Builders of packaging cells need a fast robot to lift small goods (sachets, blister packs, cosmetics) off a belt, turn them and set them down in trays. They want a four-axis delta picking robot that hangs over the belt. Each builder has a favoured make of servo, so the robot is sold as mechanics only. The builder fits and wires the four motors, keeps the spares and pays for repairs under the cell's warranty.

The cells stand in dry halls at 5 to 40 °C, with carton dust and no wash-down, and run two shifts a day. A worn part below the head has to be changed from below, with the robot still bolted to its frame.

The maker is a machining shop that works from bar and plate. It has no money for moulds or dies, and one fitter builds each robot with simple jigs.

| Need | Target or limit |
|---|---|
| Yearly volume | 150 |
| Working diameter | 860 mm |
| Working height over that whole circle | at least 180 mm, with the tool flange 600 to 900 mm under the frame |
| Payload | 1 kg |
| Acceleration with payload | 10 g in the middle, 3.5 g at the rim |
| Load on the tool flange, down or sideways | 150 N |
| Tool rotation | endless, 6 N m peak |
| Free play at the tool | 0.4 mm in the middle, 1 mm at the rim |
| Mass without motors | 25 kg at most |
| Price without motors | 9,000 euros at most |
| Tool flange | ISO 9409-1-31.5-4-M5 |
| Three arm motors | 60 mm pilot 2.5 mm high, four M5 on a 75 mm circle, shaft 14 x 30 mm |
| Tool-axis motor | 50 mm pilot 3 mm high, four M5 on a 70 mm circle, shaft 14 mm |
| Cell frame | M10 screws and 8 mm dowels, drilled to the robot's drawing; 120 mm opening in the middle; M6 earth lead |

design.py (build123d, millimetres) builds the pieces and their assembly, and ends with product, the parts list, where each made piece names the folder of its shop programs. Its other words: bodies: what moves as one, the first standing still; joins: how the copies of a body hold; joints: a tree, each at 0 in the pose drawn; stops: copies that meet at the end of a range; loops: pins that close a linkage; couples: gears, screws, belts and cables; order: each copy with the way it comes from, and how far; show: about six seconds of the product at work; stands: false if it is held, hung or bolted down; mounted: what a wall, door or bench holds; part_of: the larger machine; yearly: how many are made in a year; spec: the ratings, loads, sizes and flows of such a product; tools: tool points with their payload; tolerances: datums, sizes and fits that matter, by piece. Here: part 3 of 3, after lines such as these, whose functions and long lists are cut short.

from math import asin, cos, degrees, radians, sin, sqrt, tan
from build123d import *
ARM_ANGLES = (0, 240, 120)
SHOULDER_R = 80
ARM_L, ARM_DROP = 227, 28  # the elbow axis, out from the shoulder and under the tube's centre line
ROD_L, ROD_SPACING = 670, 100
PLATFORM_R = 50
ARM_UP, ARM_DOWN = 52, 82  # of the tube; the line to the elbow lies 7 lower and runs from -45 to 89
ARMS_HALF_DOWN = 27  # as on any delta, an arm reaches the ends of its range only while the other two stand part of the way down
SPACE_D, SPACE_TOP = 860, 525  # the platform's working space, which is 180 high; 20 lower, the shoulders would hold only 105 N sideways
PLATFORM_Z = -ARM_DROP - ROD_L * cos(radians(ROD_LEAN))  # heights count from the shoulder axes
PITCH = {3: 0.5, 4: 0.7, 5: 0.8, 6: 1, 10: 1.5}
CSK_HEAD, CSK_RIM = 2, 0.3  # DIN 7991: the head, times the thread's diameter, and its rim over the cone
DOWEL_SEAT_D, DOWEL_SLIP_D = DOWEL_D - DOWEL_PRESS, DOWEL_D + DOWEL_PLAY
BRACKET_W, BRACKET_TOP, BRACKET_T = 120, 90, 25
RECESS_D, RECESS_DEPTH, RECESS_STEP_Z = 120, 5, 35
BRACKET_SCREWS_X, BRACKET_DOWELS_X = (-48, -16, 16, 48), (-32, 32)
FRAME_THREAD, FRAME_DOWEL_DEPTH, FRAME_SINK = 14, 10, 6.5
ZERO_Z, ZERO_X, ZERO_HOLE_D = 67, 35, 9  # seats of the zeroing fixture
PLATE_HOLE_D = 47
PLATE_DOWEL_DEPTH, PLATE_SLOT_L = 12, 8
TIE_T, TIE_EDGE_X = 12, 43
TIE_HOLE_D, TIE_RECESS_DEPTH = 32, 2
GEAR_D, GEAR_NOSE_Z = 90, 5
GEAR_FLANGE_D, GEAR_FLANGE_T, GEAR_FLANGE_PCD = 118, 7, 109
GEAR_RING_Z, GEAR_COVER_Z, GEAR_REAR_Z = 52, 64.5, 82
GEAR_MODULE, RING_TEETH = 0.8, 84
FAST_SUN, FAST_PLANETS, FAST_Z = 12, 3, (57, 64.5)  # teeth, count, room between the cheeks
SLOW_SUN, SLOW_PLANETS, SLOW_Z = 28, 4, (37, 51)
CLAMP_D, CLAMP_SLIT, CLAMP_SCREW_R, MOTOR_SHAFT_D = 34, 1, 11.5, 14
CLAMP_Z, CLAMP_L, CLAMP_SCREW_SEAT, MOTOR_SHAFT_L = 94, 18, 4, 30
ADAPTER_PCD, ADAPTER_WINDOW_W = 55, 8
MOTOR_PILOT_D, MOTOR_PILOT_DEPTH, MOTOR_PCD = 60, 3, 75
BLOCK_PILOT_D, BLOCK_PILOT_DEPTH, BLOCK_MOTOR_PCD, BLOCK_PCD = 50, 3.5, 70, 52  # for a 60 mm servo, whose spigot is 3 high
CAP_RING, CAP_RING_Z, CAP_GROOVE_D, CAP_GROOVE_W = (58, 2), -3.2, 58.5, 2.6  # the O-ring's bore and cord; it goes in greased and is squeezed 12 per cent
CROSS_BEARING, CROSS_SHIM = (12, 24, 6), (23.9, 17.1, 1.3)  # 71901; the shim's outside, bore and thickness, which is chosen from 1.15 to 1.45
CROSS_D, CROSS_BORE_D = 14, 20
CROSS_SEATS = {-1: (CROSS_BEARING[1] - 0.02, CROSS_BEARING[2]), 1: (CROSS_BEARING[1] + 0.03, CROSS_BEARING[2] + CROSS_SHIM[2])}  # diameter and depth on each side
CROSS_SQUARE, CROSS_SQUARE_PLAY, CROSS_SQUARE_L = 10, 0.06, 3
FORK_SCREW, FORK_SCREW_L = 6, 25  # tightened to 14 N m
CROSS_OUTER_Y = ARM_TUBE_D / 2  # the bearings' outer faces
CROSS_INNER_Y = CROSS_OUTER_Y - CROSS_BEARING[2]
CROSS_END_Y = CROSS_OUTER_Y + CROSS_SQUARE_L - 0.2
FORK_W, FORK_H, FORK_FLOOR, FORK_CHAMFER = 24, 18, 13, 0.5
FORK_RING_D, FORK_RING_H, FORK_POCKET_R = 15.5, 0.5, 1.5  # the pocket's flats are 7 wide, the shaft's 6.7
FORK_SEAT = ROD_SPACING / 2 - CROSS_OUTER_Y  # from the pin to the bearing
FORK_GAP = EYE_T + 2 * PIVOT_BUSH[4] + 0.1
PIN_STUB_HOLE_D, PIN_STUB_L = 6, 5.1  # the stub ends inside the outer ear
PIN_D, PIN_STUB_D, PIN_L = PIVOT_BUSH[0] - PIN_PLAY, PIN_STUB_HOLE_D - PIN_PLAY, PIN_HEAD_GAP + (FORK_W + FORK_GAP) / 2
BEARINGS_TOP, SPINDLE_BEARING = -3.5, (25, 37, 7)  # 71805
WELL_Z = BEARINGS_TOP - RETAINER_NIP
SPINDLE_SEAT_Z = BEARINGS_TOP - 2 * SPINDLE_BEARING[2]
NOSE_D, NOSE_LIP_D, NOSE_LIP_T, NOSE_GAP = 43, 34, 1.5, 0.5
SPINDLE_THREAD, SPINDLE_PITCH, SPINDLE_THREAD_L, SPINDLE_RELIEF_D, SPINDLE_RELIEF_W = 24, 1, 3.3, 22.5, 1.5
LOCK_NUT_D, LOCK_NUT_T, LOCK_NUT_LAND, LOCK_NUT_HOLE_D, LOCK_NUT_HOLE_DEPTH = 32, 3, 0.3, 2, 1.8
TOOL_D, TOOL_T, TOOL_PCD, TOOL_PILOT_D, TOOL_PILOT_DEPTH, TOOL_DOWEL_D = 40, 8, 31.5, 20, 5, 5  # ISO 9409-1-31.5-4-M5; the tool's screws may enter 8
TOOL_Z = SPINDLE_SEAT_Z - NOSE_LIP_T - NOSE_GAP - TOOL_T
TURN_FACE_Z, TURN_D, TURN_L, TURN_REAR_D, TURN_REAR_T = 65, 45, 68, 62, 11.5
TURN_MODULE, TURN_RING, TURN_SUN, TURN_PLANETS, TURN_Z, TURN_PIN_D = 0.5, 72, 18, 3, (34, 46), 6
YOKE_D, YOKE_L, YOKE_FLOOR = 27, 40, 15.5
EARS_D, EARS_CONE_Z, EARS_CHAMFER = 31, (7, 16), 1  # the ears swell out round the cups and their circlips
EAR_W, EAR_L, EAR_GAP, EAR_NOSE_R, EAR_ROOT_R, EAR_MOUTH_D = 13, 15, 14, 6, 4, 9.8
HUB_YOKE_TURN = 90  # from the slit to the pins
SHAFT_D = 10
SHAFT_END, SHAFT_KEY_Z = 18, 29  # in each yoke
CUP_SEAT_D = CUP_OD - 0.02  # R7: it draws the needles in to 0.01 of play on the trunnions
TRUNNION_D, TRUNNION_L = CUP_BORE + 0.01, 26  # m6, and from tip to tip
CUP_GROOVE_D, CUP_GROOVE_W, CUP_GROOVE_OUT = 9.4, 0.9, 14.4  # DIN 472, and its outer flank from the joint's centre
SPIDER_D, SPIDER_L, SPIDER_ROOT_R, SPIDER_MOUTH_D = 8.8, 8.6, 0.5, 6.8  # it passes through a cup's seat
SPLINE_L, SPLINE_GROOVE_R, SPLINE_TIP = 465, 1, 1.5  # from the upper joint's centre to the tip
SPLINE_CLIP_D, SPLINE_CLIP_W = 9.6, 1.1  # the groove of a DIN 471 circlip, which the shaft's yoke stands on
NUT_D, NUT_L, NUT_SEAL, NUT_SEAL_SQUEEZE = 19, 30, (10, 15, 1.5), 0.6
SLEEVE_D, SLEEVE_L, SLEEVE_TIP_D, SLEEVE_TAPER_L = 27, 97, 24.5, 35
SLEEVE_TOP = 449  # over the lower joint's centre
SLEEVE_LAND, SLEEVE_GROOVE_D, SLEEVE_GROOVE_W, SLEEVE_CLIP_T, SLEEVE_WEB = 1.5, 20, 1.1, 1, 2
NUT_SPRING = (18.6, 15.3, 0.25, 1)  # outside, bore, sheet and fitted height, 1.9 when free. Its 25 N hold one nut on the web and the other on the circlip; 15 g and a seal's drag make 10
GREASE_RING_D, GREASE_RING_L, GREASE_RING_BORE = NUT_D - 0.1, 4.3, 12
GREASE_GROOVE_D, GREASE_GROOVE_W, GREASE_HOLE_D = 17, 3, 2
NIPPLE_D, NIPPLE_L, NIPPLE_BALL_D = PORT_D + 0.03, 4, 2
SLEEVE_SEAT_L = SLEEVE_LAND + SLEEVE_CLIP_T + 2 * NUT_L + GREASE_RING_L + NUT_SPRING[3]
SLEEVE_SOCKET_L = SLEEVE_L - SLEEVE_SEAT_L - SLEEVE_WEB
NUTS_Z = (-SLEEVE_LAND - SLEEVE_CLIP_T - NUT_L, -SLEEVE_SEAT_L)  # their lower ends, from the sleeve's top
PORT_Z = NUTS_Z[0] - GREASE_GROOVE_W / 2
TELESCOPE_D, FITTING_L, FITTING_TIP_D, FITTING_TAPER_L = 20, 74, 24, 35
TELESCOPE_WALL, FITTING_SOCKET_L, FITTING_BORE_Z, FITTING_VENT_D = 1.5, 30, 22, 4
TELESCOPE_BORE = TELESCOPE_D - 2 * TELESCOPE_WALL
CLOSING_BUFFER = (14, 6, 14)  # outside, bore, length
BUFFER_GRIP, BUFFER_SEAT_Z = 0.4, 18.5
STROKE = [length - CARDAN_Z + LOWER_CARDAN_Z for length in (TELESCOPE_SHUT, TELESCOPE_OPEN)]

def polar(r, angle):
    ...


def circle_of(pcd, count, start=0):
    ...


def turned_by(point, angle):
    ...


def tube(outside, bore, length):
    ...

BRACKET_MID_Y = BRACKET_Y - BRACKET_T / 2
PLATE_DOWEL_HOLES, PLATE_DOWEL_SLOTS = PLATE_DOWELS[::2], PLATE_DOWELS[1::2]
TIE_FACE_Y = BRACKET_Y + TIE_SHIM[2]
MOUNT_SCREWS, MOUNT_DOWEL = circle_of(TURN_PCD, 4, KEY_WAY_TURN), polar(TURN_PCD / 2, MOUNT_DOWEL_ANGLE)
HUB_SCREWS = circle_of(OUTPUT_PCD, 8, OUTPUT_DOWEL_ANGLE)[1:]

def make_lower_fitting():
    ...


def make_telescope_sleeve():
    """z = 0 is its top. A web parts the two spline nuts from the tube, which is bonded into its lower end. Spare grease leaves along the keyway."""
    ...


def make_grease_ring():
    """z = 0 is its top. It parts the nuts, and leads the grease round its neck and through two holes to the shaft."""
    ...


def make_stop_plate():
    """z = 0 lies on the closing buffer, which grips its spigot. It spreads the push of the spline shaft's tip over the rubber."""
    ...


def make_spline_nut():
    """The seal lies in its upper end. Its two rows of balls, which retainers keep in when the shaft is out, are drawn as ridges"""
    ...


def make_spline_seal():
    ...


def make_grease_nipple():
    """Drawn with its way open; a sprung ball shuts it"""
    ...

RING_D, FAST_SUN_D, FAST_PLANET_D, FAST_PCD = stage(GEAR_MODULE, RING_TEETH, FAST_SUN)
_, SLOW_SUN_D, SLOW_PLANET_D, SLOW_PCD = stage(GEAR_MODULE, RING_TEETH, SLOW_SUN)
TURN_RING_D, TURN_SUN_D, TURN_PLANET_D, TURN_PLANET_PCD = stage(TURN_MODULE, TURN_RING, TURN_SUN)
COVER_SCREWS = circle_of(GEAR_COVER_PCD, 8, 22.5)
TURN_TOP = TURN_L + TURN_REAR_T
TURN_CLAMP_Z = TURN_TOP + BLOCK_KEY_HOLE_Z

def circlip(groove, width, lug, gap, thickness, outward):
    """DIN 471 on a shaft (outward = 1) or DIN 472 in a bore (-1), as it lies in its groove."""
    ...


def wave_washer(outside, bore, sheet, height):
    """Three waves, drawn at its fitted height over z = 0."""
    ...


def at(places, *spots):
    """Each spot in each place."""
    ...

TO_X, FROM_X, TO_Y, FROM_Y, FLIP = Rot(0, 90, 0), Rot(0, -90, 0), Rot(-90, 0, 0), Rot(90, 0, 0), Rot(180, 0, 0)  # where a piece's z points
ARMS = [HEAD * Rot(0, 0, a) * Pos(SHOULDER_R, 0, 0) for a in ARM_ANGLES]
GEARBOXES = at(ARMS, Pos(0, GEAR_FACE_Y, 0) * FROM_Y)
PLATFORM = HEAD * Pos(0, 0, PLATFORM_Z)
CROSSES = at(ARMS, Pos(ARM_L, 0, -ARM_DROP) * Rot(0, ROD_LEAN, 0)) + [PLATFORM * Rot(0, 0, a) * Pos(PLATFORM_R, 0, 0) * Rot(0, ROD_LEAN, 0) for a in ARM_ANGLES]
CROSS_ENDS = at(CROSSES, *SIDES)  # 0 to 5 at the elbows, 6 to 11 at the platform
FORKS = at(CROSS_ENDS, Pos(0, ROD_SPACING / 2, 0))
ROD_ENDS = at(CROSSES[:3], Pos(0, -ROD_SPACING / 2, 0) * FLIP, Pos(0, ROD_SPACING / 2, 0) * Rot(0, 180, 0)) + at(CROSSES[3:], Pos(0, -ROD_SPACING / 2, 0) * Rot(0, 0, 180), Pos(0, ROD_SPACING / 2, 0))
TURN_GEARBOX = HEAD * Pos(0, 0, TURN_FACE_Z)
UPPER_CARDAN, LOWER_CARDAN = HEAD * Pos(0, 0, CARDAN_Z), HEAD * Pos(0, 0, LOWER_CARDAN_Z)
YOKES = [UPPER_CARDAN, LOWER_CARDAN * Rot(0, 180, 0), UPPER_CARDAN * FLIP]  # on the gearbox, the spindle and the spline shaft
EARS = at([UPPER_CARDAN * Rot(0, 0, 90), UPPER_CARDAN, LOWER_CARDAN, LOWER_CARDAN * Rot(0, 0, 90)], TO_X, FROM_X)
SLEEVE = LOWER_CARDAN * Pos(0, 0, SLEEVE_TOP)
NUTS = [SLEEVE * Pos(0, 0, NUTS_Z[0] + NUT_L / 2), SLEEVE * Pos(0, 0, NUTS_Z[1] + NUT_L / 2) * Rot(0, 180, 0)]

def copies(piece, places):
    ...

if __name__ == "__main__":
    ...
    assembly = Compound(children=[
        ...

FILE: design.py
        YOKES[2] * Pos(0, 0, YOKE_L) * circlip(SPLINE_CLIP_D, 1.8, 3.3, 2.4, 1, 1),  # Shaft circlip-1
        *copies(make_spline_nut(), NUTS),  # Spline nut
        *copies(make_spline_seal(), at(NUTS, Pos(0, 0, NUT_L / 2 - NUT_SEAL[2]))),  # Spline seal
        SLEEVE * Pos(0, 0, NUTS_Z[0]) * make_grease_ring(),  # Grease ring-1
        SLEEVE * Pos(0, 0, NUTS_Z[1] + NUT_L) * wave_washer(*NUT_SPRING),  # Nut spring-1
        SLEEVE * make_telescope_sleeve(),  # Telescope sleeve-1
        SLEEVE * Pos(0, 0, NUTS_Z[0] + NUT_L) * circlip(SLEEVE_GROOVE_D, 2, 4, 4, SLEEVE_CLIP_T, -1),  # Sleeve circlip-1
        SLEEVE * Pos(0, -NUT_D / 2 - NIPPLE_L - 0.1, PORT_Z) * FROM_Y * make_grease_nipple(),  # Grease nipple-1
        LOWER_CARDAN * Pos(0, 0, FITTING_L - FITTING_SOCKET_L) * tube(TELESCOPE_D, TELESCOPE_BORE, SLEEVE_TOP - SLEEVE_L + SLEEVE_SOCKET_L - FITTING_L + FITTING_SOCKET_L),  # Telescope tube-1
        LOWER_CARDAN * make_lower_fitting(),  # Lower fitting-1
        LOWER_CARDAN * Pos(0, 0, BUFFER_SEAT_Z) * tube(*CLOSING_BUFFER),  # Closing buffer-1
        LOWER_CARDAN * Pos(0, 0, BUFFER_SEAT_Z + CLOSING_BUFFER[2]) * make_stop_plate(),  # Stop plate-1
    ])


# ---------------------------------------------------------------- The product

def nth(name, k, each=1):
    """The k-th set of a piece's copies."""
    return [f"{name}-{k * each + i + 1}" for i in range(each)]


def one(name, k=0):
    return nth(name, k)[0]


def point(place, x=0, y=0, z=0):
    return list((place * Pos(x, y, z)).position)


def way(place, x=0, y=0, z=0):
    return list((place * Pos(x, y, z)).position - place.position)


def hinge(name, on_body, moves, place, **more):
    """About the z of that place."""
    return {"name": name, "type": "hinge", "on": on_body, "moves": moves, "at": point(place), "axis": way(place, z=1), **more}


def pin(between, place):
    return {"between": between, "at": point(place), "axis": way(place, z=1)}


def put(names, direction=None, travel=0):
    step = {"put": [names] if isinstance(names, str) else names}
    return {**step, "from": direction, "travel": travel} if direction else step


def made(folder, material="aluminium 6061-T6", finish="anodised aluminium"):
    return {"folder": folder, "material": material, "finish": finish}


def bought(name, material, finish, grams, **more):
    return {"bought": name, "material": material, "finish": finish, "grams": grams, **more}


def threads(size, points, z0, z1):
    return [{"male": False, "d": size, "pitch": PITCH[size], "from": [*p, z0], "to": [*p, z1]} for p in points]


def clamp_thread(z):
    return [{"male": False, "d": 5, "pitch": PITCH[5], "from": [-CLAMP_SLIT / 2, CLAMP_SCREW_R, z], "to": [-CLAMP_D / 2, CLAMP_SCREW_R, z]}]


ARM_GEARBOX = "planetary gearbox frame 90, flange output, two stages, ratio 32, reduced backlash 1 arcmin, 120 N m"  # the three leave the tool 0.2 of play in the middle, 0.43 at the lower rim
AXIS_4_GEARBOX = "planetary gearbox frame 45, keyed shaft 10 in two angular contact bearings, ratio 5, 14 N m"
BALL_SPLINE = f"ball spline 10 x {SPLINE_L - SHAFT_END} with two sealed nuts 19 x 30"
CROSS_BEARING_NAME = "sealed angular contact ball bearing 71901, full complement, 15 degrees, 12 x 24 x 6, static rating 2.4 kN"
SPINDLE_BEARING_NAME = "sealed angular contact ball bearing 71805, 25 degrees, 25 x 37 x 7, of a pair matched back to back, light preload"
NEEDLE_BEARING = "closed needle bearing BK0509, 5 x 9 x 9"
HIGH_STRENGTH, GEAR_GREY = "aluminium 7075-T6", "#8e8e8e paint"
CARBON = "#3b3c38 plastic"

PIECES = {
    "Top plate": made("top_plate"), "Gearbox bracket": made("gearbox_bracket"), "Tie plate": made("tie_plate"), "Stop block": made("stop_block"),
    "Zeroing pin": made("zeroing_pin", "alloy steel 42CrMo4", "blackened steel"), "Zeroing rest": made("zeroing_rest", "stainless steel 303", "stainless steel"),
    "Rating plate": made("rating_plate", "aluminium 5052-H32", "black paint"),
    "Motor adapter": made("motor_adapter", finish=GEAR_GREY), "Drive block": made("drive_block", finish=GEAR_GREY),
    "Drive mount": made("drive_mount"), "Arm hub": made("arm_hub"), "Hub cap": made("hub_cap"), "Elbow": made("elbow"),
    "Cross shaft": made("cross_shaft", "alloy steel 42CrMo4", "nickel"), "Fork": made("fork", HIGH_STRENGTH), "Rod end": made("rod_end", HIGH_STRENGTH),
    "Pivot pin": made("pivot_pin", "stainless steel 303", "stainless steel"),
    "Platform": made("platform", HIGH_STRENGTH), "Bearing retainer": made("bearing_retainer", HIGH_STRENGTH),
    "Tool spindle": made("tool_spindle", HIGH_STRENGTH) | {"threads": [{"male": True, "d": SPINDLE_THREAD, "pitch": SPINDLE_PITCH, "from": [0, 0, 0], "to": [0, 0, -SPINDLE_THREAD_L]}]},
    "Spindle nut": made("spindle_nut", "stainless steel 303", "stainless steel") | {"threads": [{"male": False, "d": SPINDLE_THREAD, "pitch": SPINDLE_PITCH, "from": [0, 0, 0], "to": [0, 0, LOCK_NUT_T]}]},
    "Hub yoke": made("hub_yoke", HIGH_STRENGTH), "Shaft yoke": made("shaft_yoke", HIGH_STRENGTH), "Lower fitting": made("lower_fitting", HIGH_STRENGTH),
    "Spider": made("spider", "case-hardening steel 16MnCr5", "blackened steel"), "Stop plate": made("stop_plate", "alloy steel 42CrMo4", "blackened steel"),
    "Telescope sleeve": made("telescope_sleeve"),
    "Grease ring": made("grease_ring", "stainless steel 303", "stainless steel"),

    "Gearbox housing": bought(ARM_GEARBOX, "steel", GEAR_GREY, 880, threads=threads(4, COVER_SCREWS, GEAR_RING_Z, GEAR_RING_Z - 12)),
    "Gearbox ring gear": bought(ARM_GEARBOX, "steel", GEAR_GREY, 260),
    "Gearbox cover": bought(ARM_GEARBOX, "aluminium", GEAR_GREY, 220, threads=threads(4, circle_of(ADAPTER_PCD, 4), GEAR_REAR_Z, GEAR_REAR_Z - 13)),
    "Gearbox output flange": bought(ARM_GEARBOX, "steel", "ground steel", 880, threads=threads(6, HUB_SCREWS, 0, 11)),
    "Gearbox carrier": bought(ARM_GEARBOX, "steel", "dark steel", 200),
    "Gearbox input hub": bought(ARM_GEARBOX, "steel", "steel", 135, threads=clamp_thread(CLAMP_Z)),
    "Gearbox slow planet": bought(ARM_GEARBOX, "steel", "ground steel", 30),
    "Gearbox fast planet": bought(ARM_GEARBOX, "steel", "ground steel", 30),
    "Output bearing outer ring": bought(ARM_GEARBOX, "bearing steel", "ground steel", 60),
    "Output bearing inner ring": bought(ARM_GEARBOX, "bearing steel", "ground steel", 43),
    "Input bearing outer ring": bought(ARM_GEARBOX, "bearing steel", "ground steel", 45),
    "Input bearing inner ring": bought(ARM_GEARBOX, "bearing steel", "ground steel", 24),
    "Output shaft seal": bought(ARM_GEARBOX, "rubber NBR", "light grey rubber", 18),
    "Axis 4 gearbox housing": bought(AXIS_4_GEARBOX, "steel", "#747474 paint", 520, threads=threads(3, MOUNT_SCREWS, 0, 9) + threads(4, circle_of(BLOCK_PCD, 4), TURN_TOP, TURN_TOP - 9)),
    "Axis 4 output shaft": bought(AXIS_4_GEARBOX, "steel", "ground steel", 95),
    "Axis 4 input hub": bought(AXIS_4_GEARBOX, "steel", "steel", 140, threads=clamp_thread(TURN_CLAMP_Z)),
    "Axis 4 planet": bought(AXIS_4_GEARBOX, "steel", "ground steel", 10),
    "Axis 4 output bearing outer ring": bought(AXIS_4_GEARBOX, "bearing steel", "ground steel", 15),
    "Axis 4 output bearing inner ring": bought(AXIS_4_GEARBOX, "bearing steel", "ground steel", 7),
    "Axis 4 input bearing outer ring": bought(AXIS_4_GEARBOX, "bearing steel", "ground steel", 11),
    "Axis 4 input bearing inner ring": bought(AXIS_4_GEARBOX, "bearing steel", "ground steel", 7),
    "Spline shaft": bought(BALL_SPLINE, "hardened steel", "ground steel", 264),
    "Spline nut": bought(BALL_SPLINE, "hardened steel", "ground steel", 41),
    "Spline seal": bought(BALL_SPLINE, "rubber NBR", "black rubber", 0.2),

    "Arm tube": bought("carbon fibre tube 60 x 56, twill, cut to length", "carbon fibre composite", CARBON, 70),
    "Rod tube": bought("carbon fibre tube 16 x 13, twill, cut to length", "carbon fibre composite", CARBON, 62),
    "Telescope tube": bought("carbon fibre tube 20 x 17, twill, cut to length", "carbon fibre composite", CARBON, 46),
    "Arm buffer": bought("polyurethane buffer 30 x 8, 90 Shore A, with a steel washer moulded in", "polyurethane rubber", "#7a1216 plastic", 8),
    "Closing buffer": bought("polyurethane buffer 14 x 6 x 14, 90 Shore A, cut from tube", "polyurethane rubber", "#7a1216 plastic", 2.2),
    "Tie shim": bought("shim ring 6 x 12 x 0.5, steel, DIN 988", "steel strip, cold rolled", "steel", 0.333),
    "Cross bearing shim": bought("shim ring 17 x 24 x 1.3, steel, DIN 988, ground and graded in steps of 0.01", "steel strip, cold rolled", "steel", 2.2),
    "Nut spring": bought("wave spring washer for bearing 626, 18.6 x 15.3 x 0.25, 25 N", "spring steel", "bright steel", 0.172, flexible=True),
    "Lug seal": bought("shaft seal 14 x 20 x 3, one lip, NBR", "rubber NBR", "light grey rubber", 0.9),
    "Grease nipple": bought("drive-in ball nipple 4 x 4, flush", "steel", "blackened steel", 0.3),

    "Cap ring": {"bought": f"ORING {CAP_RING[0]}x{CAP_RING[1]}", "material": "rubber NBR"},
    "Cross bearing outer ring": bought(CROSS_BEARING_NAME, "bearing steel", "ground steel", 7.5),
    "Cross bearing inner ring": bought(CROSS_BEARING_NAME, "bearing steel", "ground steel", 3.5),
    "Spindle bearing outer ring": bought(SPINDLE_BEARING_NAME, "bearing steel", "ground steel", 13),
    "Spindle bearing inner ring": bought(SPINDLE_BEARING_NAME, "bearing steel", "ground steel", 8),
    "Pivot bush": bought("preloaded flanged plain bush 8 x 10 x 5.5, flange 15, clearance-free, plastic", "filled acetal with solid lubricant", "#d8d2a0 plastic", 0.37),
    "Cardan bearing cup": bought(NEEDLE_BEARING, "case-hardened sheet steel", "bright steel", 1.16),
    "Cardan bearing needles": bought(NEEDLE_BEARING, "bearing steel 100Cr6 needles in a steel cage", "bright steel", 0.95),
    "Trunnion pin": bought("hardened dowel pin 5 m6 x 26, steel, ISO 8734, ends ground to length", "hardened steel, 60 HRC", "ground steel", 4),
    "Key": bought("parallel key DIN6885 A 3 x 3 x 16, steel C45", "steel C45", "bright steel", 1.08),
    "Nut key": bought("parallel key DIN6885 A 3 x 3 x 10, steel C45", "steel C45", "bright steel", 0.66),
    "Cup circlip": bought("bore circlip DIN 472 9 x 0.8, groove 9.4 x 0.9", "spring steel", "blackened spring steel", 0.18),
    "Shaft circlip": bought("shaft circlip DIN 471 10 x 1, groove 9.6 x 1.1", "spring steel", "blackened spring steel", 0.427),
    "Sleeve circlip": bought("bore circlip DIN 472 19 x 1, groove 20 x 1.1", "spring steel", "blackened spring steel", 0.8),
    "Pivot screw, thread lock": bought("low head socket cap screw DIN 7984 M4x10, 8.8", "steel", "zinc steel", 1.7, threads=[{"male": True, "d": 4, "pitch": PITCH[4], "from": [0, 0, 0], "to": [0, 0, -10]}]),
    "Fork screw, thread lock": bought(f"countersunk socket screw DIN 7991 M{FORK_SCREW}x{FORK_SCREW_L}, 10.9", "steel", "zinc steel", 5.6, threads=[
        {"male": True, "d": FORK_SCREW, "pitch": PITCH[FORK_SCREW], "from": [0, 0, (1 - CSK_HEAD) * FORK_SCREW / 2], "to": [0, 0, CSK_RIM - FORK_SCREW_L]}]),
    **{name: {"bought": size, "finish": "zinc steel"} for name, size in {
        "Frame screw, thread lock": "ISO4762 M6x25", "Hub screw, thread lock": "ISO4762 M6x25", "Tie screw, thread lock": "ISO4762 M6x30", "Gearbox flange screw, thread lock": "ISO4762 M5x20", "Motor clamp screw": "ISO4762 M5x16",
        "Gearbox cover screw": "ISO4762 M4x40", "Adapter screw, thread lock": "ISO4762 M4x35", "Mount screw, thread lock": "ISO4762 M3x35", "Block screw, thread lock": "ISO4762 M4x16",
        "Yoke screw, thread lock": "ISO7380 M4x12", "Retainer screw, thread lock": "ISO4762 M3x10", "Buffer screw, thread lock": "ISO7380 M5x12",
        "Pivot washer": "ISO7089 M4", "Frame dowel": "ISO2338 6x20", "Hub dowel": "ISO2338 6x20", "Mount dowel": "ISO2338 3x10"}.items()},
}

bodies, joins, joints, loops, couples, stops = {"frame": []}, [], [], [], [], []


def add_planets(piece, first, count, carrier, place, pcd, drive, ratio, carrier_copy):
    for i, p in enumerate(circle_of(pcd, count)):
        name = f"{piece.lower()} {first + i + 1}"
        bodies[name] = nth(piece, first + i)
        joints.append(hinge(name, carrier, name, place * Pos(*p) * FLIP))
        couples.append({"follows": name, "drive": drive, "ratio": ratio, "between": [one(piece, first + i), carrier_copy], "unit": True})


def add_cross(k, name):
    """Cross shaft k with all that turns with it."""
    bodies[name] = nth("Cross shaft", k) + [c for piece in ("Cross bearing inner ring", "Fork", "Fork screw, thread lock", "Pivot pin", "Pivot washer", "Pivot screw, thread lock") for c in nth(piece, k, 2)]
    joins.extend([ring, one("Elbow", k) if k < 3 else "Platform-1", how] for ring, how in zip(nth("Cross bearing outer ring", k, 2), ("press", "glue")))


# Elbows, pivots and cardans only follow the closed loops, and are given no range. They don't turn all round: in the working space the elbows
# swing from -67 to 32, and the cardans, the platform's shafts and the side pivots 40 each way
SLOW_RATIO, FAST_RATIO, TURN_RATIO = 1 + RING_TEETH / SLOW_SUN, 1 + RING_TEETH / FAST_SUN, 1 + TURN_RING / TURN_SUN
for k, (arm, gearbox) in enumerate(zip(ARMS, GEARBOXES)):
    n = k + 1
    shoulder = f"shoulder {n}"
    bodies[f"arm {n}"] = [one(p, k) for p in ("Arm hub", "Hub dowel", "Hub cap", "Cap ring", "Arm buffer", "Buffer screw, thread lock", "Arm tube", "Elbow", "Cross bearing shim", "Gearbox output flange")] + nth("Hub screw, thread lock", k, 7) + nth("Output bearing inner ring", k, 2) + nth("Cross bearing outer ring", k, 2)
    bodies[f"carrier {n}"] = nth("Gearbox carrier", k)
    bodies[f"input {n}"] = [one(p, k) for p in ("Gearbox input hub", "Input bearing inner ring", "Motor clamp screw")]
    # The controller keeps the platform in the working space, and the servo's brake holds the arm. The stop block only ends one arm's own swing:
    # at the upper rim, an arm that overruns by 3.6 brings the spline shaft against a bracket, which no stop on one shoulder can prevent without cutting the reach.
    joints += [hinge(shoulder, "frame", f"arm {n}", arm * TO_Y, range=[-ARM_UP, ARM_DOWN], after={f"shoulder {m}": ARMS_HALF_DOWN for m in (1, 2, 3) if m != n}),
               hinge(f"carrier {n}", "frame", f"carrier {n}", gearbox * FLIP), hinge(f"input {n}", "frame", f"input {n}", gearbox * FLIP)]
    couples += [{"follows": f"carrier {n}", "drive": shoulder, "ratio": SLOW_RATIO, "between": [one("Gearbox carrier", k), one("Gearbox output flange", k)], "unit": True},
                {"follows": f"input {n}", "drive": f"carrier {n}", "ratio": FAST_RATIO, "between": [one("Gearbox input hub", k), one("Gearbox carrier", k)], "unit": True}]
    add_planets("Gearbox slow planet", k * SLOW_PLANETS, SLOW_PLANETS, f"arm {n}", gearbox, SLOW_PCD, shoulder, -RING_D / SLOW_PLANET_D, one("Gearbox output flange", k))
    add_planets("Gearbox fast planet", k * FAST_PLANETS, FAST_PLANETS, f"carrier {n}", gearbox, FAST_PCD, f"carrier {n}", -RING_D / FAST_PLANET_D, one("Gearbox carrier", k))
    stops.append({"joint": shoulder, "at": -ARM_UP, "between": [one("Arm buffer", k), one("Stop block", k)]})
    joins += [[one("Arm tube", k), one("Arm hub", k), "glue"], [one("Arm tube", k), one("Elbow", k), "glue"]]
    joins += [[one("Cap ring", k), one(piece, k), "press"] for piece in ("Hub cap", "Arm hub")]  # an O-ring, squeezed between the two
    joins += [[c, one("Gearbox bracket", k), "press"] for c in (one("Zeroing pin", k), one("Zeroing rest", k), *nth("Frame dowel", k, 2))]

    add_cross(k, f"elbow shaft {n}")
    add_cross(k + 3, f"platform shaft {n}")
    joints.append(hinge(f"elbow {n}", f"arm {n}", f"elbow shaft {n}", CROSSES[k] * TO_Y))
    for r in (2 * k, 2 * k + 1):
        rod = f"rod {r + 1}"
        bodies[rod] = nth("Rod tube", r) + [c for e in (r, r + 6) for c in nth("Rod end", e) + nth("Pivot bush", e, 2)]
        joins += [[one("Rod end", e), one("Rod tube", r), "glue"] for e in (r, r + 6)] + [[b, one("Rod end", e), "press"] for e in (r, r + 6) for b in nth("Pivot bush", e, 2)]
        joints.append(hinge(f"side pivot {r + 1}", f"elbow shaft {n}", rod, FORKS[r] * TO_X))
        if r % 2:
            loops.append(pin([rod, f"platform shaft {n}"], FORKS[r + 6] * TO_X))
        else:
            joints.append(hinge(f"lower pivot {n}", rod, f"platform shaft {n}", FORKS[r + 6] * TO_X))
    if k:
        loops += [pin([f"platform shaft {n}", "platform"], end * Pos(0, CROSS_OUTER_Y - CROSS_BEARING[2] / 2, 0) * TO_Y) for end in CROSS_ENDS[2 * k + 6:2 * k + 8]]
    else:
        joints.append(hinge("platform swing", "platform shaft 1", "platform", CROSSES[3] * TO_Y))


def cups(k):
    """The two needle bearings of yoke k, with their circlips."""
    return nth("Cardan bearing cup", k, 2) + nth("Cardan bearing needles", k, 2) + nth("Cup circlip", k, 2)


bodies |= {
    "platform": ["Platform-1", "Bearing retainer-1", *nth("Retainer screw, thread lock", 0, 3), *nth("Spindle bearing outer ring", 0, 2), *nth("Cross bearing outer ring", 1, 6), *nth("Cross bearing shim", 1, 3), *nth("Lug seal", 0, 6)],
    "input 4": ["Axis 4 input hub-1", "Axis 4 input bearing inner ring-1", "Motor clamp screw-4"],
    "drive shaft": ["Axis 4 output shaft-1", *nth("Axis 4 output bearing inner ring", 0, 2), "Hub yoke-1", "Key-1", *nth("Yoke screw, thread lock", 0, 2), *cups(0)],
    "upper spider": ["Spider-1", "Trunnion pin-1"],
    "spline shaft": ["Spline shaft-1", "Shaft circlip-1", "Shaft yoke-1", "Key-3", *nth("Yoke screw, thread lock", 2, 2), *cups(1)],
    "telescope tube": ["Telescope tube-1", "Telescope sleeve-1", "Lower fitting-1", *nth("Spline nut", 0, 2), *nth("Spline seal", 0, 2), *nth("Nut key", 0, 2), "Grease ring-1", "Nut spring-1", "Grease nipple-1", "Sleeve circlip-1", "Closing buffer-1", "Stop plate-1", *cups(2)],
    "lower spider": ["Spider-2", "Trunnion pin-2"],
    "tool spindle": ["Tool spindle-1", "Spindle nut-1", *nth("Spindle bearing inner ring", 0, 2), "Hub yoke-2", "Key-2", *nth("Yoke screw, thread lock", 1, 2), *cups(3)],
}
joints += [
    hinge("axis 4", "frame", "drive shaft", TURN_GEARBOX * FLIP), hinge("input 4", "frame", "input 4", TURN_GEARBOX * FLIP),
    hinge("upper cardan 1", "drive shaft", "upper spider", UPPER_CARDAN * TO_Y), hinge("upper cardan 2", "upper spider", "spline shaft", UPPER_CARDAN * TO_X),
    {"name": "telescope", "type": "slide", "on": "spline shaft", "moves": "telescope tube", "at": point(SLEEVE, z=PORT_Z), "axis": [0, 0, -1], "range": STROKE, "comes_out": True},
    hinge("lower cardan", "telescope tube", "lower spider", LOWER_CARDAN * TO_X), hinge("tool", "platform", "tool spindle", PLATFORM * Pos(0, 0, BEARINGS_TOP) * FLIP),
]
loops += [pin(["lower spider", "tool spindle"], ear * Pos(0, 0, (EAR_GAP + EARS_D) / 4)) for ear in EARS[6:]]  # one hinge, a pin in each ear
couples.append({"follows": "input 4", "drive": "axis 4", "ratio": TURN_RATIO, "between": ["Axis 4 input hub-1", "Axis 4 output shaft-1"], "unit": True})
add_planets("Axis 4 planet", 0, TURN_PLANETS, "drive shaft", TURN_GEARBOX, TURN_PLANET_PCD, "axis 4", -TURN_RING_D / TURN_PLANET_D, "Axis 4 output shaft-1")
# Three arms that overrun upward together shut the telescope, 6.5 over the working space. At 120 N m they push with 2.4 kN, or 1.8 kN with 0.65 sideways where it leans most.
# Shoulders and circlips carry that, not the clamps: 1.2 kN on a needle cup that bears 2.08, 550 MPa in a hardened trunnion pin, 0.65 kN on a cup's circlip that bears 2,
# 1.9 kN across a spindle bearing that bears 3.2, 260 MPa in the spindle's stub, and 2.4 kN along spindle and gearbox bearings that bear over 6 at rest.
stops.append({"joint": "telescope", "at": STROKE[0], "between": ["Stop plate-1", "Spline shaft-1"]})
EAR_OWNERS = ("Hub yoke-1", "Shaft yoke-1", "Lower fitting-1", "Hub yoke-2")
joins += [["Rating plate-1", "Gearbox bracket-1", "glue"], ["Telescope tube-1", "Telescope sleeve-1", "glue"], ["Telescope tube-1", "Lower fitting-1", "glue"],
          ["Hub yoke-1", "Axis 4 output shaft-1", "clamp"], ["Hub yoke-2", "Tool spindle-1", "clamp"], ["Shaft yoke-1", "Spline shaft-1", "clamp"],
          ["Shaft circlip-1", "Spline shaft-1", "snap"], ["Sleeve circlip-1", "Telescope sleeve-1", "snap"], ["Grease nipple-1", "Telescope sleeve-1", "press"],
          ["Spline seal-1", "Spline nut-1", "press"], ["Spline seal-2", "Spline nut-2", "press"], ["Mount dowel-1", "Drive mount-1", "press"],
          ["Closing buffer-1", "Lower fitting-1", "press"], ["Stop plate-1", "Closing buffer-1", "press"]]
joins += [[seal, "Platform-1", "press"] for seal in nth("Lug seal", 0, 6)]
joins += [[ring, "Tool spindle-1", "press"] for ring in nth("Spindle bearing inner ring", 0, 2)]
joins += [[one(piece, i), EAR_OWNERS[i // 2], how] for piece, how in (("Cardan bearing cup", "press"), ("Cup circlip", "snap")) for i in range(8)]
joins += [[one("Trunnion pin", i), one("Spider", i), "press"] for i in range(2)]

# ---- Order of assembly
ABOVE, BELOW = [0, 0, 1], [0, 0, -1]


def cross_steps(k):
    """Cross shaft k goes into its boss with its seals, its pressed bearing, the shim and the bonded bearing; the shim is chosen in a dry trial with the forks tight.
    The forks lie on one pair of parallels while their screws are tightened, and stay there until the compound has set."""
    ends = [(e, way(CROSS_ENDS[e], y=1)) for e in (2 * k, 2 * k + 1)]
    steps = [put(one("Cross shaft", k), way(CROSSES[k], y=1), 70)]
    for e, out in ends:
        steps += [put(one("Lug seal", e - 6), out, 25)] if e >= 6 else []
        steps += [put(one("Cross bearing shim", k), out, 15)] if e % 2 else []
        steps.append(put([one("Cross bearing outer ring", e), one("Cross bearing inner ring", e)], out, 15))
    return steps + [put(one(piece, e), out, travel) for piece, travel in (("Fork", 10), ("Fork screw, thread lock", 50)) for e, out in ends]


def pin_steps(e):
    """At the platform the pin comes in between the rods, down to the fork and then into it."""
    cross, inward = CROSSES[e // 2], way(FORKS[e], x=-FORK_W - 1)
    path = [inward, way(cross, z=200), way(FORKS[e], y=200)] if e >= 6 else [inward, way(FORKS[e], y=100)]
    return [{"put": [one("Pivot pin", e)], "path": path}, put(one("Pivot washer", e), way(FORKS[e], x=1), 5), put(one("Pivot screw, thread lock", e), way(FORKS[e], x=1), 15)]


def rod_group(r):
    steps = [put(one("Rod tube", r))]
    for e in (r, r + 6):
        steps += [put(one("Rod end", e), way(ROD_ENDS[e], z=-1), 35), *[put(b, way(ROD_ENDS[e], x=side), 10) for b, side in zip(nth("Pivot bush", e, 2), (1, -1))]]
    return {"group": f"rod {r + 1}", "steps": steps}


def arm_groups(k):
    """The bonded upper arm, its cap, and the shoulder module that carries them."""
    out, motor, cap = way(ARMS[k], x=1), way(ARMS[k], y=-1), way(ARMS[k], y=1)
    gearbox = [c for piece, each in (("Gearbox housing", 1), ("Gearbox ring gear", 1), ("Gearbox cover", 1), ("Gearbox output flange", 1), ("Gearbox carrier", 1), ("Gearbox input hub", 1),
                                     ("Gearbox slow planet", SLOW_PLANETS), ("Gearbox fast planet", FAST_PLANETS), ("Output bearing outer ring", 2), ("Output bearing inner ring", 2),
                                     ("Input bearing outer ring", 1), ("Input bearing inner ring", 1), ("Output shaft seal", 1)) for c in nth(piece, k, each)]
    return [
        {"group": f"upper arm {k + 1}", "steps": [
            put(one("Arm hub", k)), put(one("Arm tube", k), out, 35), put(one("Elbow", k), out, 35),
            put(one("Arm buffer", k), ABOVE, 10), put(one("Buffer screw, thread lock", k), ABOVE, 20), *cross_steps(k)]},
        {"group": f"cap {k + 1}", "steps": [put(one("Hub cap", k)), put(one("Cap ring", k), motor, 6)]},
        {"group": f"shoulder {k + 1}", "steps": [
            put(one("Gearbox bracket", k)), put(nth("Frame dowel", k, 2), ABOVE, 15), put(one("Zeroing pin", k), cap, 15), put(one("Zeroing rest", k), cap, 15), *([] if k else [put("Rating plate-1", motor, 5)]),
            put(gearbox, motor, 35), put(nth("Gearbox flange screw, thread lock", k, 8), motor, 85),
            put(nth("Gearbox cover screw", k, 8), motor, 45), put(one("Motor clamp screw", k), out, 30),  # these come fitted in the gearbox
            put(one("Motor adapter", k), motor, 25), put(nth("Adapter screw, thread lock", k, 4), motor, 45),
            put(one("Hub dowel", k), cap, 10), put(f"@upper arm {k + 1}", cap, 15), put(nth("Hub screw, thread lock", k, 7), cap, 90), put(f"@cap {k + 1}", cap, 10)]},
    ]


def cup_steps(k):
    return [put(names, way(EARS[i], z=1), 15) for i in (2 * k, 2 * k + 1) for names in ([one("Cardan bearing cup", i), one("Cardan bearing needles", i)], one("Cup circlip", i))]


def cardan_steps(k, hub_yoke, direction):
    """The spider goes through an ear of the telescope's yoke, and is capped. Then its pin goes through an ear of the hub yoke, with an anvil through the other, and is capped."""
    return [put(one("Spider", k), [1, 0, 0], 35), *cup_steps(1 + k), put(hub_yoke, direction, 20), put(one("Trunnion pin", k), way(EARS[2], y=1), 35), *cup_steps(3 * k)]


def key_step(k):
    return put(one("Key", k), way(YOKES[k], x=-1), 5)


def yoke_screw_step(k):
    return put(nth("Yoke screw, thread lock", k, 2), way(YOKES[k], y=1), 20)


order = [
    *[group for k in range(3) for group in arm_groups(k)],
    *[rod_group(r) for r in range(6)],
    {"group": "platform", "steps": [
        put("Platform-1"), *[put([one("Spindle bearing outer ring", i), one("Spindle bearing inner ring", i)], ABOVE, 35) for i in (0, 1)],
        put("Tool spindle-1", BELOW, 45), put("Spindle nut-1", ABOVE, 30), put("Bearing retainer-1", ABOVE, 30), put(nth("Retainer screw, thread lock", 0, 3), ABOVE, 25),
        {"put": ["Key-2"], "path": [way(YOKES[1], x=-3), [0, 0, 25]]}, *[step for k in (3, 4, 5) for step in cross_steps(k)]]},
    {"group": "buffer", "steps": [put("Closing buffer-1"), put("Stop plate-1", ABOVE, 10)]},
    {"group": "inner telescope", "steps": [
        put(["Spline shaft-1", "Spline nut-1", "Spline seal-1"]), put("Grease ring-1", BELOW, 260), put("Nut spring-1", BELOW, 260), put(["Spline nut-2", "Spline seal-2"], BELOW, 260),
        put(nth("Nut key", 0, 2), [0, 1, 0], 5)]},
    {"group": "telescope", "steps": [
        put("Lower fitting-1"), put("@buffer", ABOVE, 60), *cardan_steps(1, "Hub yoke-2", BELOW), put("Telescope tube-1", ABOVE, 35), put("Telescope sleeve-1", ABOVE, 40),
        put("Grease nipple-1", [0, -1, 0], 10), put("@inner telescope", ABOVE, 305), put("Sleeve circlip-1", ABOVE, 175), put("Shaft circlip-1", ABOVE, 30), key_step(2)]},
    {"group": "upper cardan", "steps": [put("Shaft yoke-1"), *cardan_steps(0, "Hub yoke-1", ABOVE)]},
    {"group": "axis 4", "steps": [
        put(["Axis 4 gearbox housing-1", "Axis 4 output shaft-1", "Axis 4 input hub-1", *nth("Axis 4 planet", 0, TURN_PLANETS), *nth("Axis 4 output bearing outer ring", 0, 2),
             *nth("Axis 4 output bearing inner ring", 0, 2), "Axis 4 input bearing outer ring-1", "Axis 4 input bearing inner ring-1"]),
        put("Motor clamp screw-4", [0, -1, 0], 30),  # it comes fitted
        put("Drive block-1", ABOVE, 20), put(nth("Block screw, thread lock", 0, 4), ABOVE, 30),
        key_step(0), put("@upper cardan", BELOW, 30), yoke_screw_step(0)]},
    {"group": "mount", "steps": [put("Drive mount-1"), put("Mount dowel-1", BELOW, 10)]},

    put("Top plate-1"), put(nth("Stop block", 0, 3), BELOW, 10), put([c for k in range(3) for c in nth("Frame screw, thread lock", k, 6)[4:]], ABOVE, 35),
    # The top plate alone places the brackets. A mandrel from its middle hole then holds the tie plate central and level, while the three gaps are gauged and shimmed.
    *[step for k in range(3) for step in (put(f"@shoulder {k + 1}", BELOW, 180), put(nth("Frame screw, thread lock", k, 6)[:4], ABOVE, 35))],
    put("Tie plate-1", BELOW, 120),
    *[step for k in range(3) for step in (put(one("Tie shim", k), way(ARMS[k], x=-1), 15), put(one("Tie screw, thread lock", k), way(ARMS[k], y=-1), 45))],
    put("@mount", ABOVE, 75), put("@axis 4", ABOVE, 140), put(nth("Mount screw, thread lock", 0, 4), BELOW, 130),
    # The telescope's tube, and then the platform, stand on a prop until the rods are pinned.
    put("@telescope", BELOW, 70), {"put": nth("Yoke screw, thread lock", 2, 2), "path": [way(YOKES[2], y=20), [0, 0, -80]]},
    put("@platform", BELOW, 40), {"put": nth("Yoke screw, thread lock", 1, 2), "path": [way(YOKES[1], y=19), way(YOKES[1], y=15, z=-40)]},
    *[step for r in range(6) for step in (put(f"@rod {r + 1}", way(FORKS[r], y=1), 25), *pin_steps(r), *pin_steps(r + 6))],
]


def pose(x, y, z, turn):
    """The four axes with the platform moved by x, y, z from its drawn place."""
    angles = {"axis 4": turn}
    for k, a in enumerate(ARM_ANGLES):
        out, side = turned_by((x, y), -a)
        out, down = out + PLATFORM_R - SHOULDER_R, -PLATFORM_Z - z
        arm, reach = sqrt(ARM_L**2 + ARM_DROP**2), sqrt(out**2 + down**2)
        swing = asin((arm**2 + reach**2 - ROD_L**2 + side**2) / (2 * arm * reach)) - asin(out / reach) - asin(ARM_DROP / arm)
        angles[f"shoulder {k + 1}"] = round(degrees(swing), 1)
    return angles


def held(datums, *features):
    return {"general": "ISO 2768-mK", "datums": [list(p) for p in datums], "features": [{"at": list(p), **band} for p, band in features]}


def placed(band):
    return {"place": band}


def position(zone):
    return {"position": zone}


SHOULDER_RING_R, SEAT_RING_R = (CROSS_BEARING[0] + 3 * CROSS_D) / 8, (CROSS_BEARING[1] + CROSS_BORE_D) / 4
CUP_RING_R = (CUP_GROOVE_D + CUP_SEAT_D) / 4
SEAT_MID_Y, G6 = CROSS_OUTER_Y - CROSS_BEARING[2] / 2, {"size": [-0.004, 0.005]}
FLATS = circle_of(1, 4)  # the ways that a square's flats face, half a unit long
SLOT_FLANKS = [turned_by((SHOULDER_R + BRACKET_DOWELS_X[1], BRACKET_MID_Y + side * DOWEL_SLIP_D / 2), a) for a in ARM_ANGLES for side in (-1, 1)]
TOLERANCES = {
    # What places the shoulders
    "Top plate": held([(PLATE_HOLE_D, 0, 0), *[(*p, PLATE_DOWEL_DEPTH / 2) for p in PLATE_DOWEL_HOLES[:2]]],
                      *[((*p, PLATE_DOWEL_DEPTH / 2), position(0.05)) for p in PLATE_DOWEL_HOLES], *[((*p, PLATE_DOWEL_DEPTH / 2), placed(0.025)) for p in SLOT_FLANKS]),
    "Gearbox bracket": held([(0, BRACKET_TOP, BRACKET_T / 2), *[(x, BRACKET_TOP - FRAME_DOWEL_DEPTH / 2, BRACKET_T / 2) for x in BRACKET_DOWELS_X]],
                            ((GEAR_D / 2, 0, BRACKET_T / 2), {"size": "H7"} | position(0.05)), ((0, ZERO_Z + ZERO_HOLE_D, 0), placed(0.05)),
                            ((*polar(GEAR_FLANGE_PCD / 2, 22.5), BRACKET_T - RECESS_DEPTH), placed(0.05))),
    "Tie plate": held([(0, TIE_HOLE_D, 0), (TURN_D / 2, 0, TIE_T - TIE_RECESS_DEPTH / 2)], *[((*turned_by((TIE_EDGE_X / 4, TIE_FACE_Y), a), TIE_T / 2), placed(0.05)) for a in ARM_ANGLES]),
    # The rods' spacing, the squares' 0.06 of play, the shims' room, the two seats of a shaft in line, and the pivots' fits
    "Cross shaft": held([(SHOULDER_RING_R, 0, CROSS_INNER_Y), (0, 0, SEAT_MID_Y)], ((SHOULDER_RING_R, 0, -CROSS_INNER_Y), placed(0.02)),
                        *[((*[v * (CROSS_SQUARE - CROSS_SQUARE_PLAY) for v in flat], end * (CROSS_END_Y - CROSS_SQUARE_L / 2)), placed(0.02)) for flat in FLATS for end in (-1, 1)]),
    "Fork": held([(0, -FORK_SEAT, (CROSS_SQUARE + FORK_RING_D) / 4), *[(x * CROSS_SQUARE, CROSS_SQUARE_L / 2 - FORK_SEAT, z * CROSS_SQUARE) for x, z in FLATS[:2]]],
                 *[((x * CROSS_SQUARE, CROSS_SQUARE_L / 2 - FORK_SEAT, z * CROSS_SQUARE), placed(0.02)) for x, z in FLATS[2:]], (((-FORK_W - FORK_GAP) / 4, 0, 0), {"size": "H7"} | position(0.05))),
    "Elbow": held([(0, -CROSS_INNER_Y, SEAT_RING_R - ARM_DROP), (0, -SEAT_MID_Y, -ARM_DROP)],
                  ((0, CROSS_OUTER_Y - CROSS_SEATS[1][1], SEAT_RING_R - ARM_DROP), placed(0.1)), ((0, SEAT_MID_Y, -ARM_DROP), position(0.04))),
    "Platform": held([(0, PLATFORM_R / 2, WELL_Z), (0, 0, SPINDLE_SEAT_Z + 1)], (((SPINDLE_BEARING[1] + NOSE_LIP_D) / 4, 0, SPINDLE_SEAT_Z), placed(0.05)),
                     *[((*turned_by((PLATFORM_R, side * (CROSS_OUTER_Y - depth)), a), SEAT_RING_R), placed(0.05)) for a in ARM_ANGLES for side, (_, depth) in CROSS_SEATS.items()]),
    "Pivot pin": held([((PIN_D + PIN_STUB_D) / 4, 0, -PIN_L), (PIN_D / 2, 0, -PIN_L / 2)], ((PIN_D / 2, 0, -PIN_L / 2), G6), ((PIN_STUB_D / 2, 0, -PIN_L - PIN_STUB_L / 2), G6)),
    # The room of the cups' circlips
    "Spider": held([(0, 0, TRUNNION_L / 2), (TRUNNION_D / 2, 0, (TRUNNION_L + SPIDER_L) / 4)], ((0, 0, -TRUNNION_L / 2), placed(0.02))),
    **{yoke: held([(0, FITTING_TIP_D / 2 - 0.5, length), (0, 0, length - 5)], *[((*polar(side * CUP_GROOVE_OUT, turn), CUP_RING_R), placed(0.05)) for side in (-1, 1)])
       for yoke, length, turn in (("Hub yoke", YOKE_L, HUB_YOKE_TURN), ("Shaft yoke", YOKE_L, 0), ("Lower fitting", FITTING_L, 0))},
    # The room of the spline nuts' wave washer
    "Telescope sleeve": held([((NUT_D + TELESCOPE_BORE) / 4, 0, -SLEEVE_SEAT_L), (NUT_D / 2, 0, PORT_Z)], (((NUT_D + SLEEVE_GROOVE_D) / 4, 0, -SLEEVE_LAND), placed(0.05))),
    "Grease ring": held([((GREASE_RING_BORE + GREASE_GROOVE_D) / 4, 0, 0), (GREASE_RING_D / 2, 0, 0.5 - GREASE_RING_L)], (((GREASE_RING_BORE + GREASE_GROOVE_D) / 4, 0, -GREASE_RING_L), placed(0.05))),
}

RIM_TOP = -SPACE_TOP - PLATFORM_Z  # over the drawn place
PICK, DROP = polar(SPACE_D / 2, 191), polar(SPACE_D / 2, -49)  # where the telescope comes nearest to a bracket

# No motors, cables or boards are sold with it: the buyer's servos, with their brakes and encoders, go onto the four adapters and are wired to the cell's cabinet.
product = {
    "name": "Four-axis delta picking robot, 860 mm, 1 kg",
    "yearly": 150,
    "part_of": "pick-and-place cell",
    "stands": False,
    "mounted": ["Top plate-1"],
    "pieces": PIECES,
    "bodies": bodies,
    "joins": joins,
    "joints": joints,
    "loops": loops,
    "couples": couples,
    "stops": stops,
    "order": order,
    "tolerances": TOLERANCES,
    "tools": [{"on": "Tool spindle-1", "at": point(PLATFORM, z=TOOL_Z), "payload_kg": 1}],
    "show": [{"move": pose(*p), "seconds": s} for p, s in (
        ((*PICK, RIM_TOP, 0), 0.8), ((*PICK, 5, 0), 0.5), ((*PICK, RIM_TOP, 0), 0.5), ((0, 0, RIM_TOP, 90), 0.6),
        ((*DROP, RIM_TOP, 180), 0.6), ((*DROP, 5, 180), 0.5), ((*DROP, RIM_TOP, 180), 0.5), ((0, 300, 70, 360), 1), ((0, 0, 0, 360), 1))],
    "spec": {
        "grams": 21000,
        "mates": [["Tool spindle-1", f"PCD {TOOL_PCD}"], ["Motor adapter-1", f"PCD {MOTOR_PCD}"], ["Drive block-1", f"PCD {BLOCK_MOTOR_PCD}"], ["Top plate-1", "M10"], ["Top plate-1", "M6"]],
        "flows": [{"of": "grease", "in": point(SLEEVE, y=-NUT_D / 2 - NIPPLE_L / 2, z=PORT_Z), "out": point(SLEEVE, y=-(GREASE_RING_BORE + SHAFT_D) / 4, z=PORT_Z)}],  # from the nipple to the spline
        "loads": [*[{"on": "Tool spindle-1", "newtons": 150, "way": along} for along in (BELOW, [1, 0, 0])],  # 1 kg at 15 g
                  {"joint": "shoulder 1", "newton_metres": 120}, {"joint": "axis 4", "newton_metres": 6}],  # peak torques
    },
}
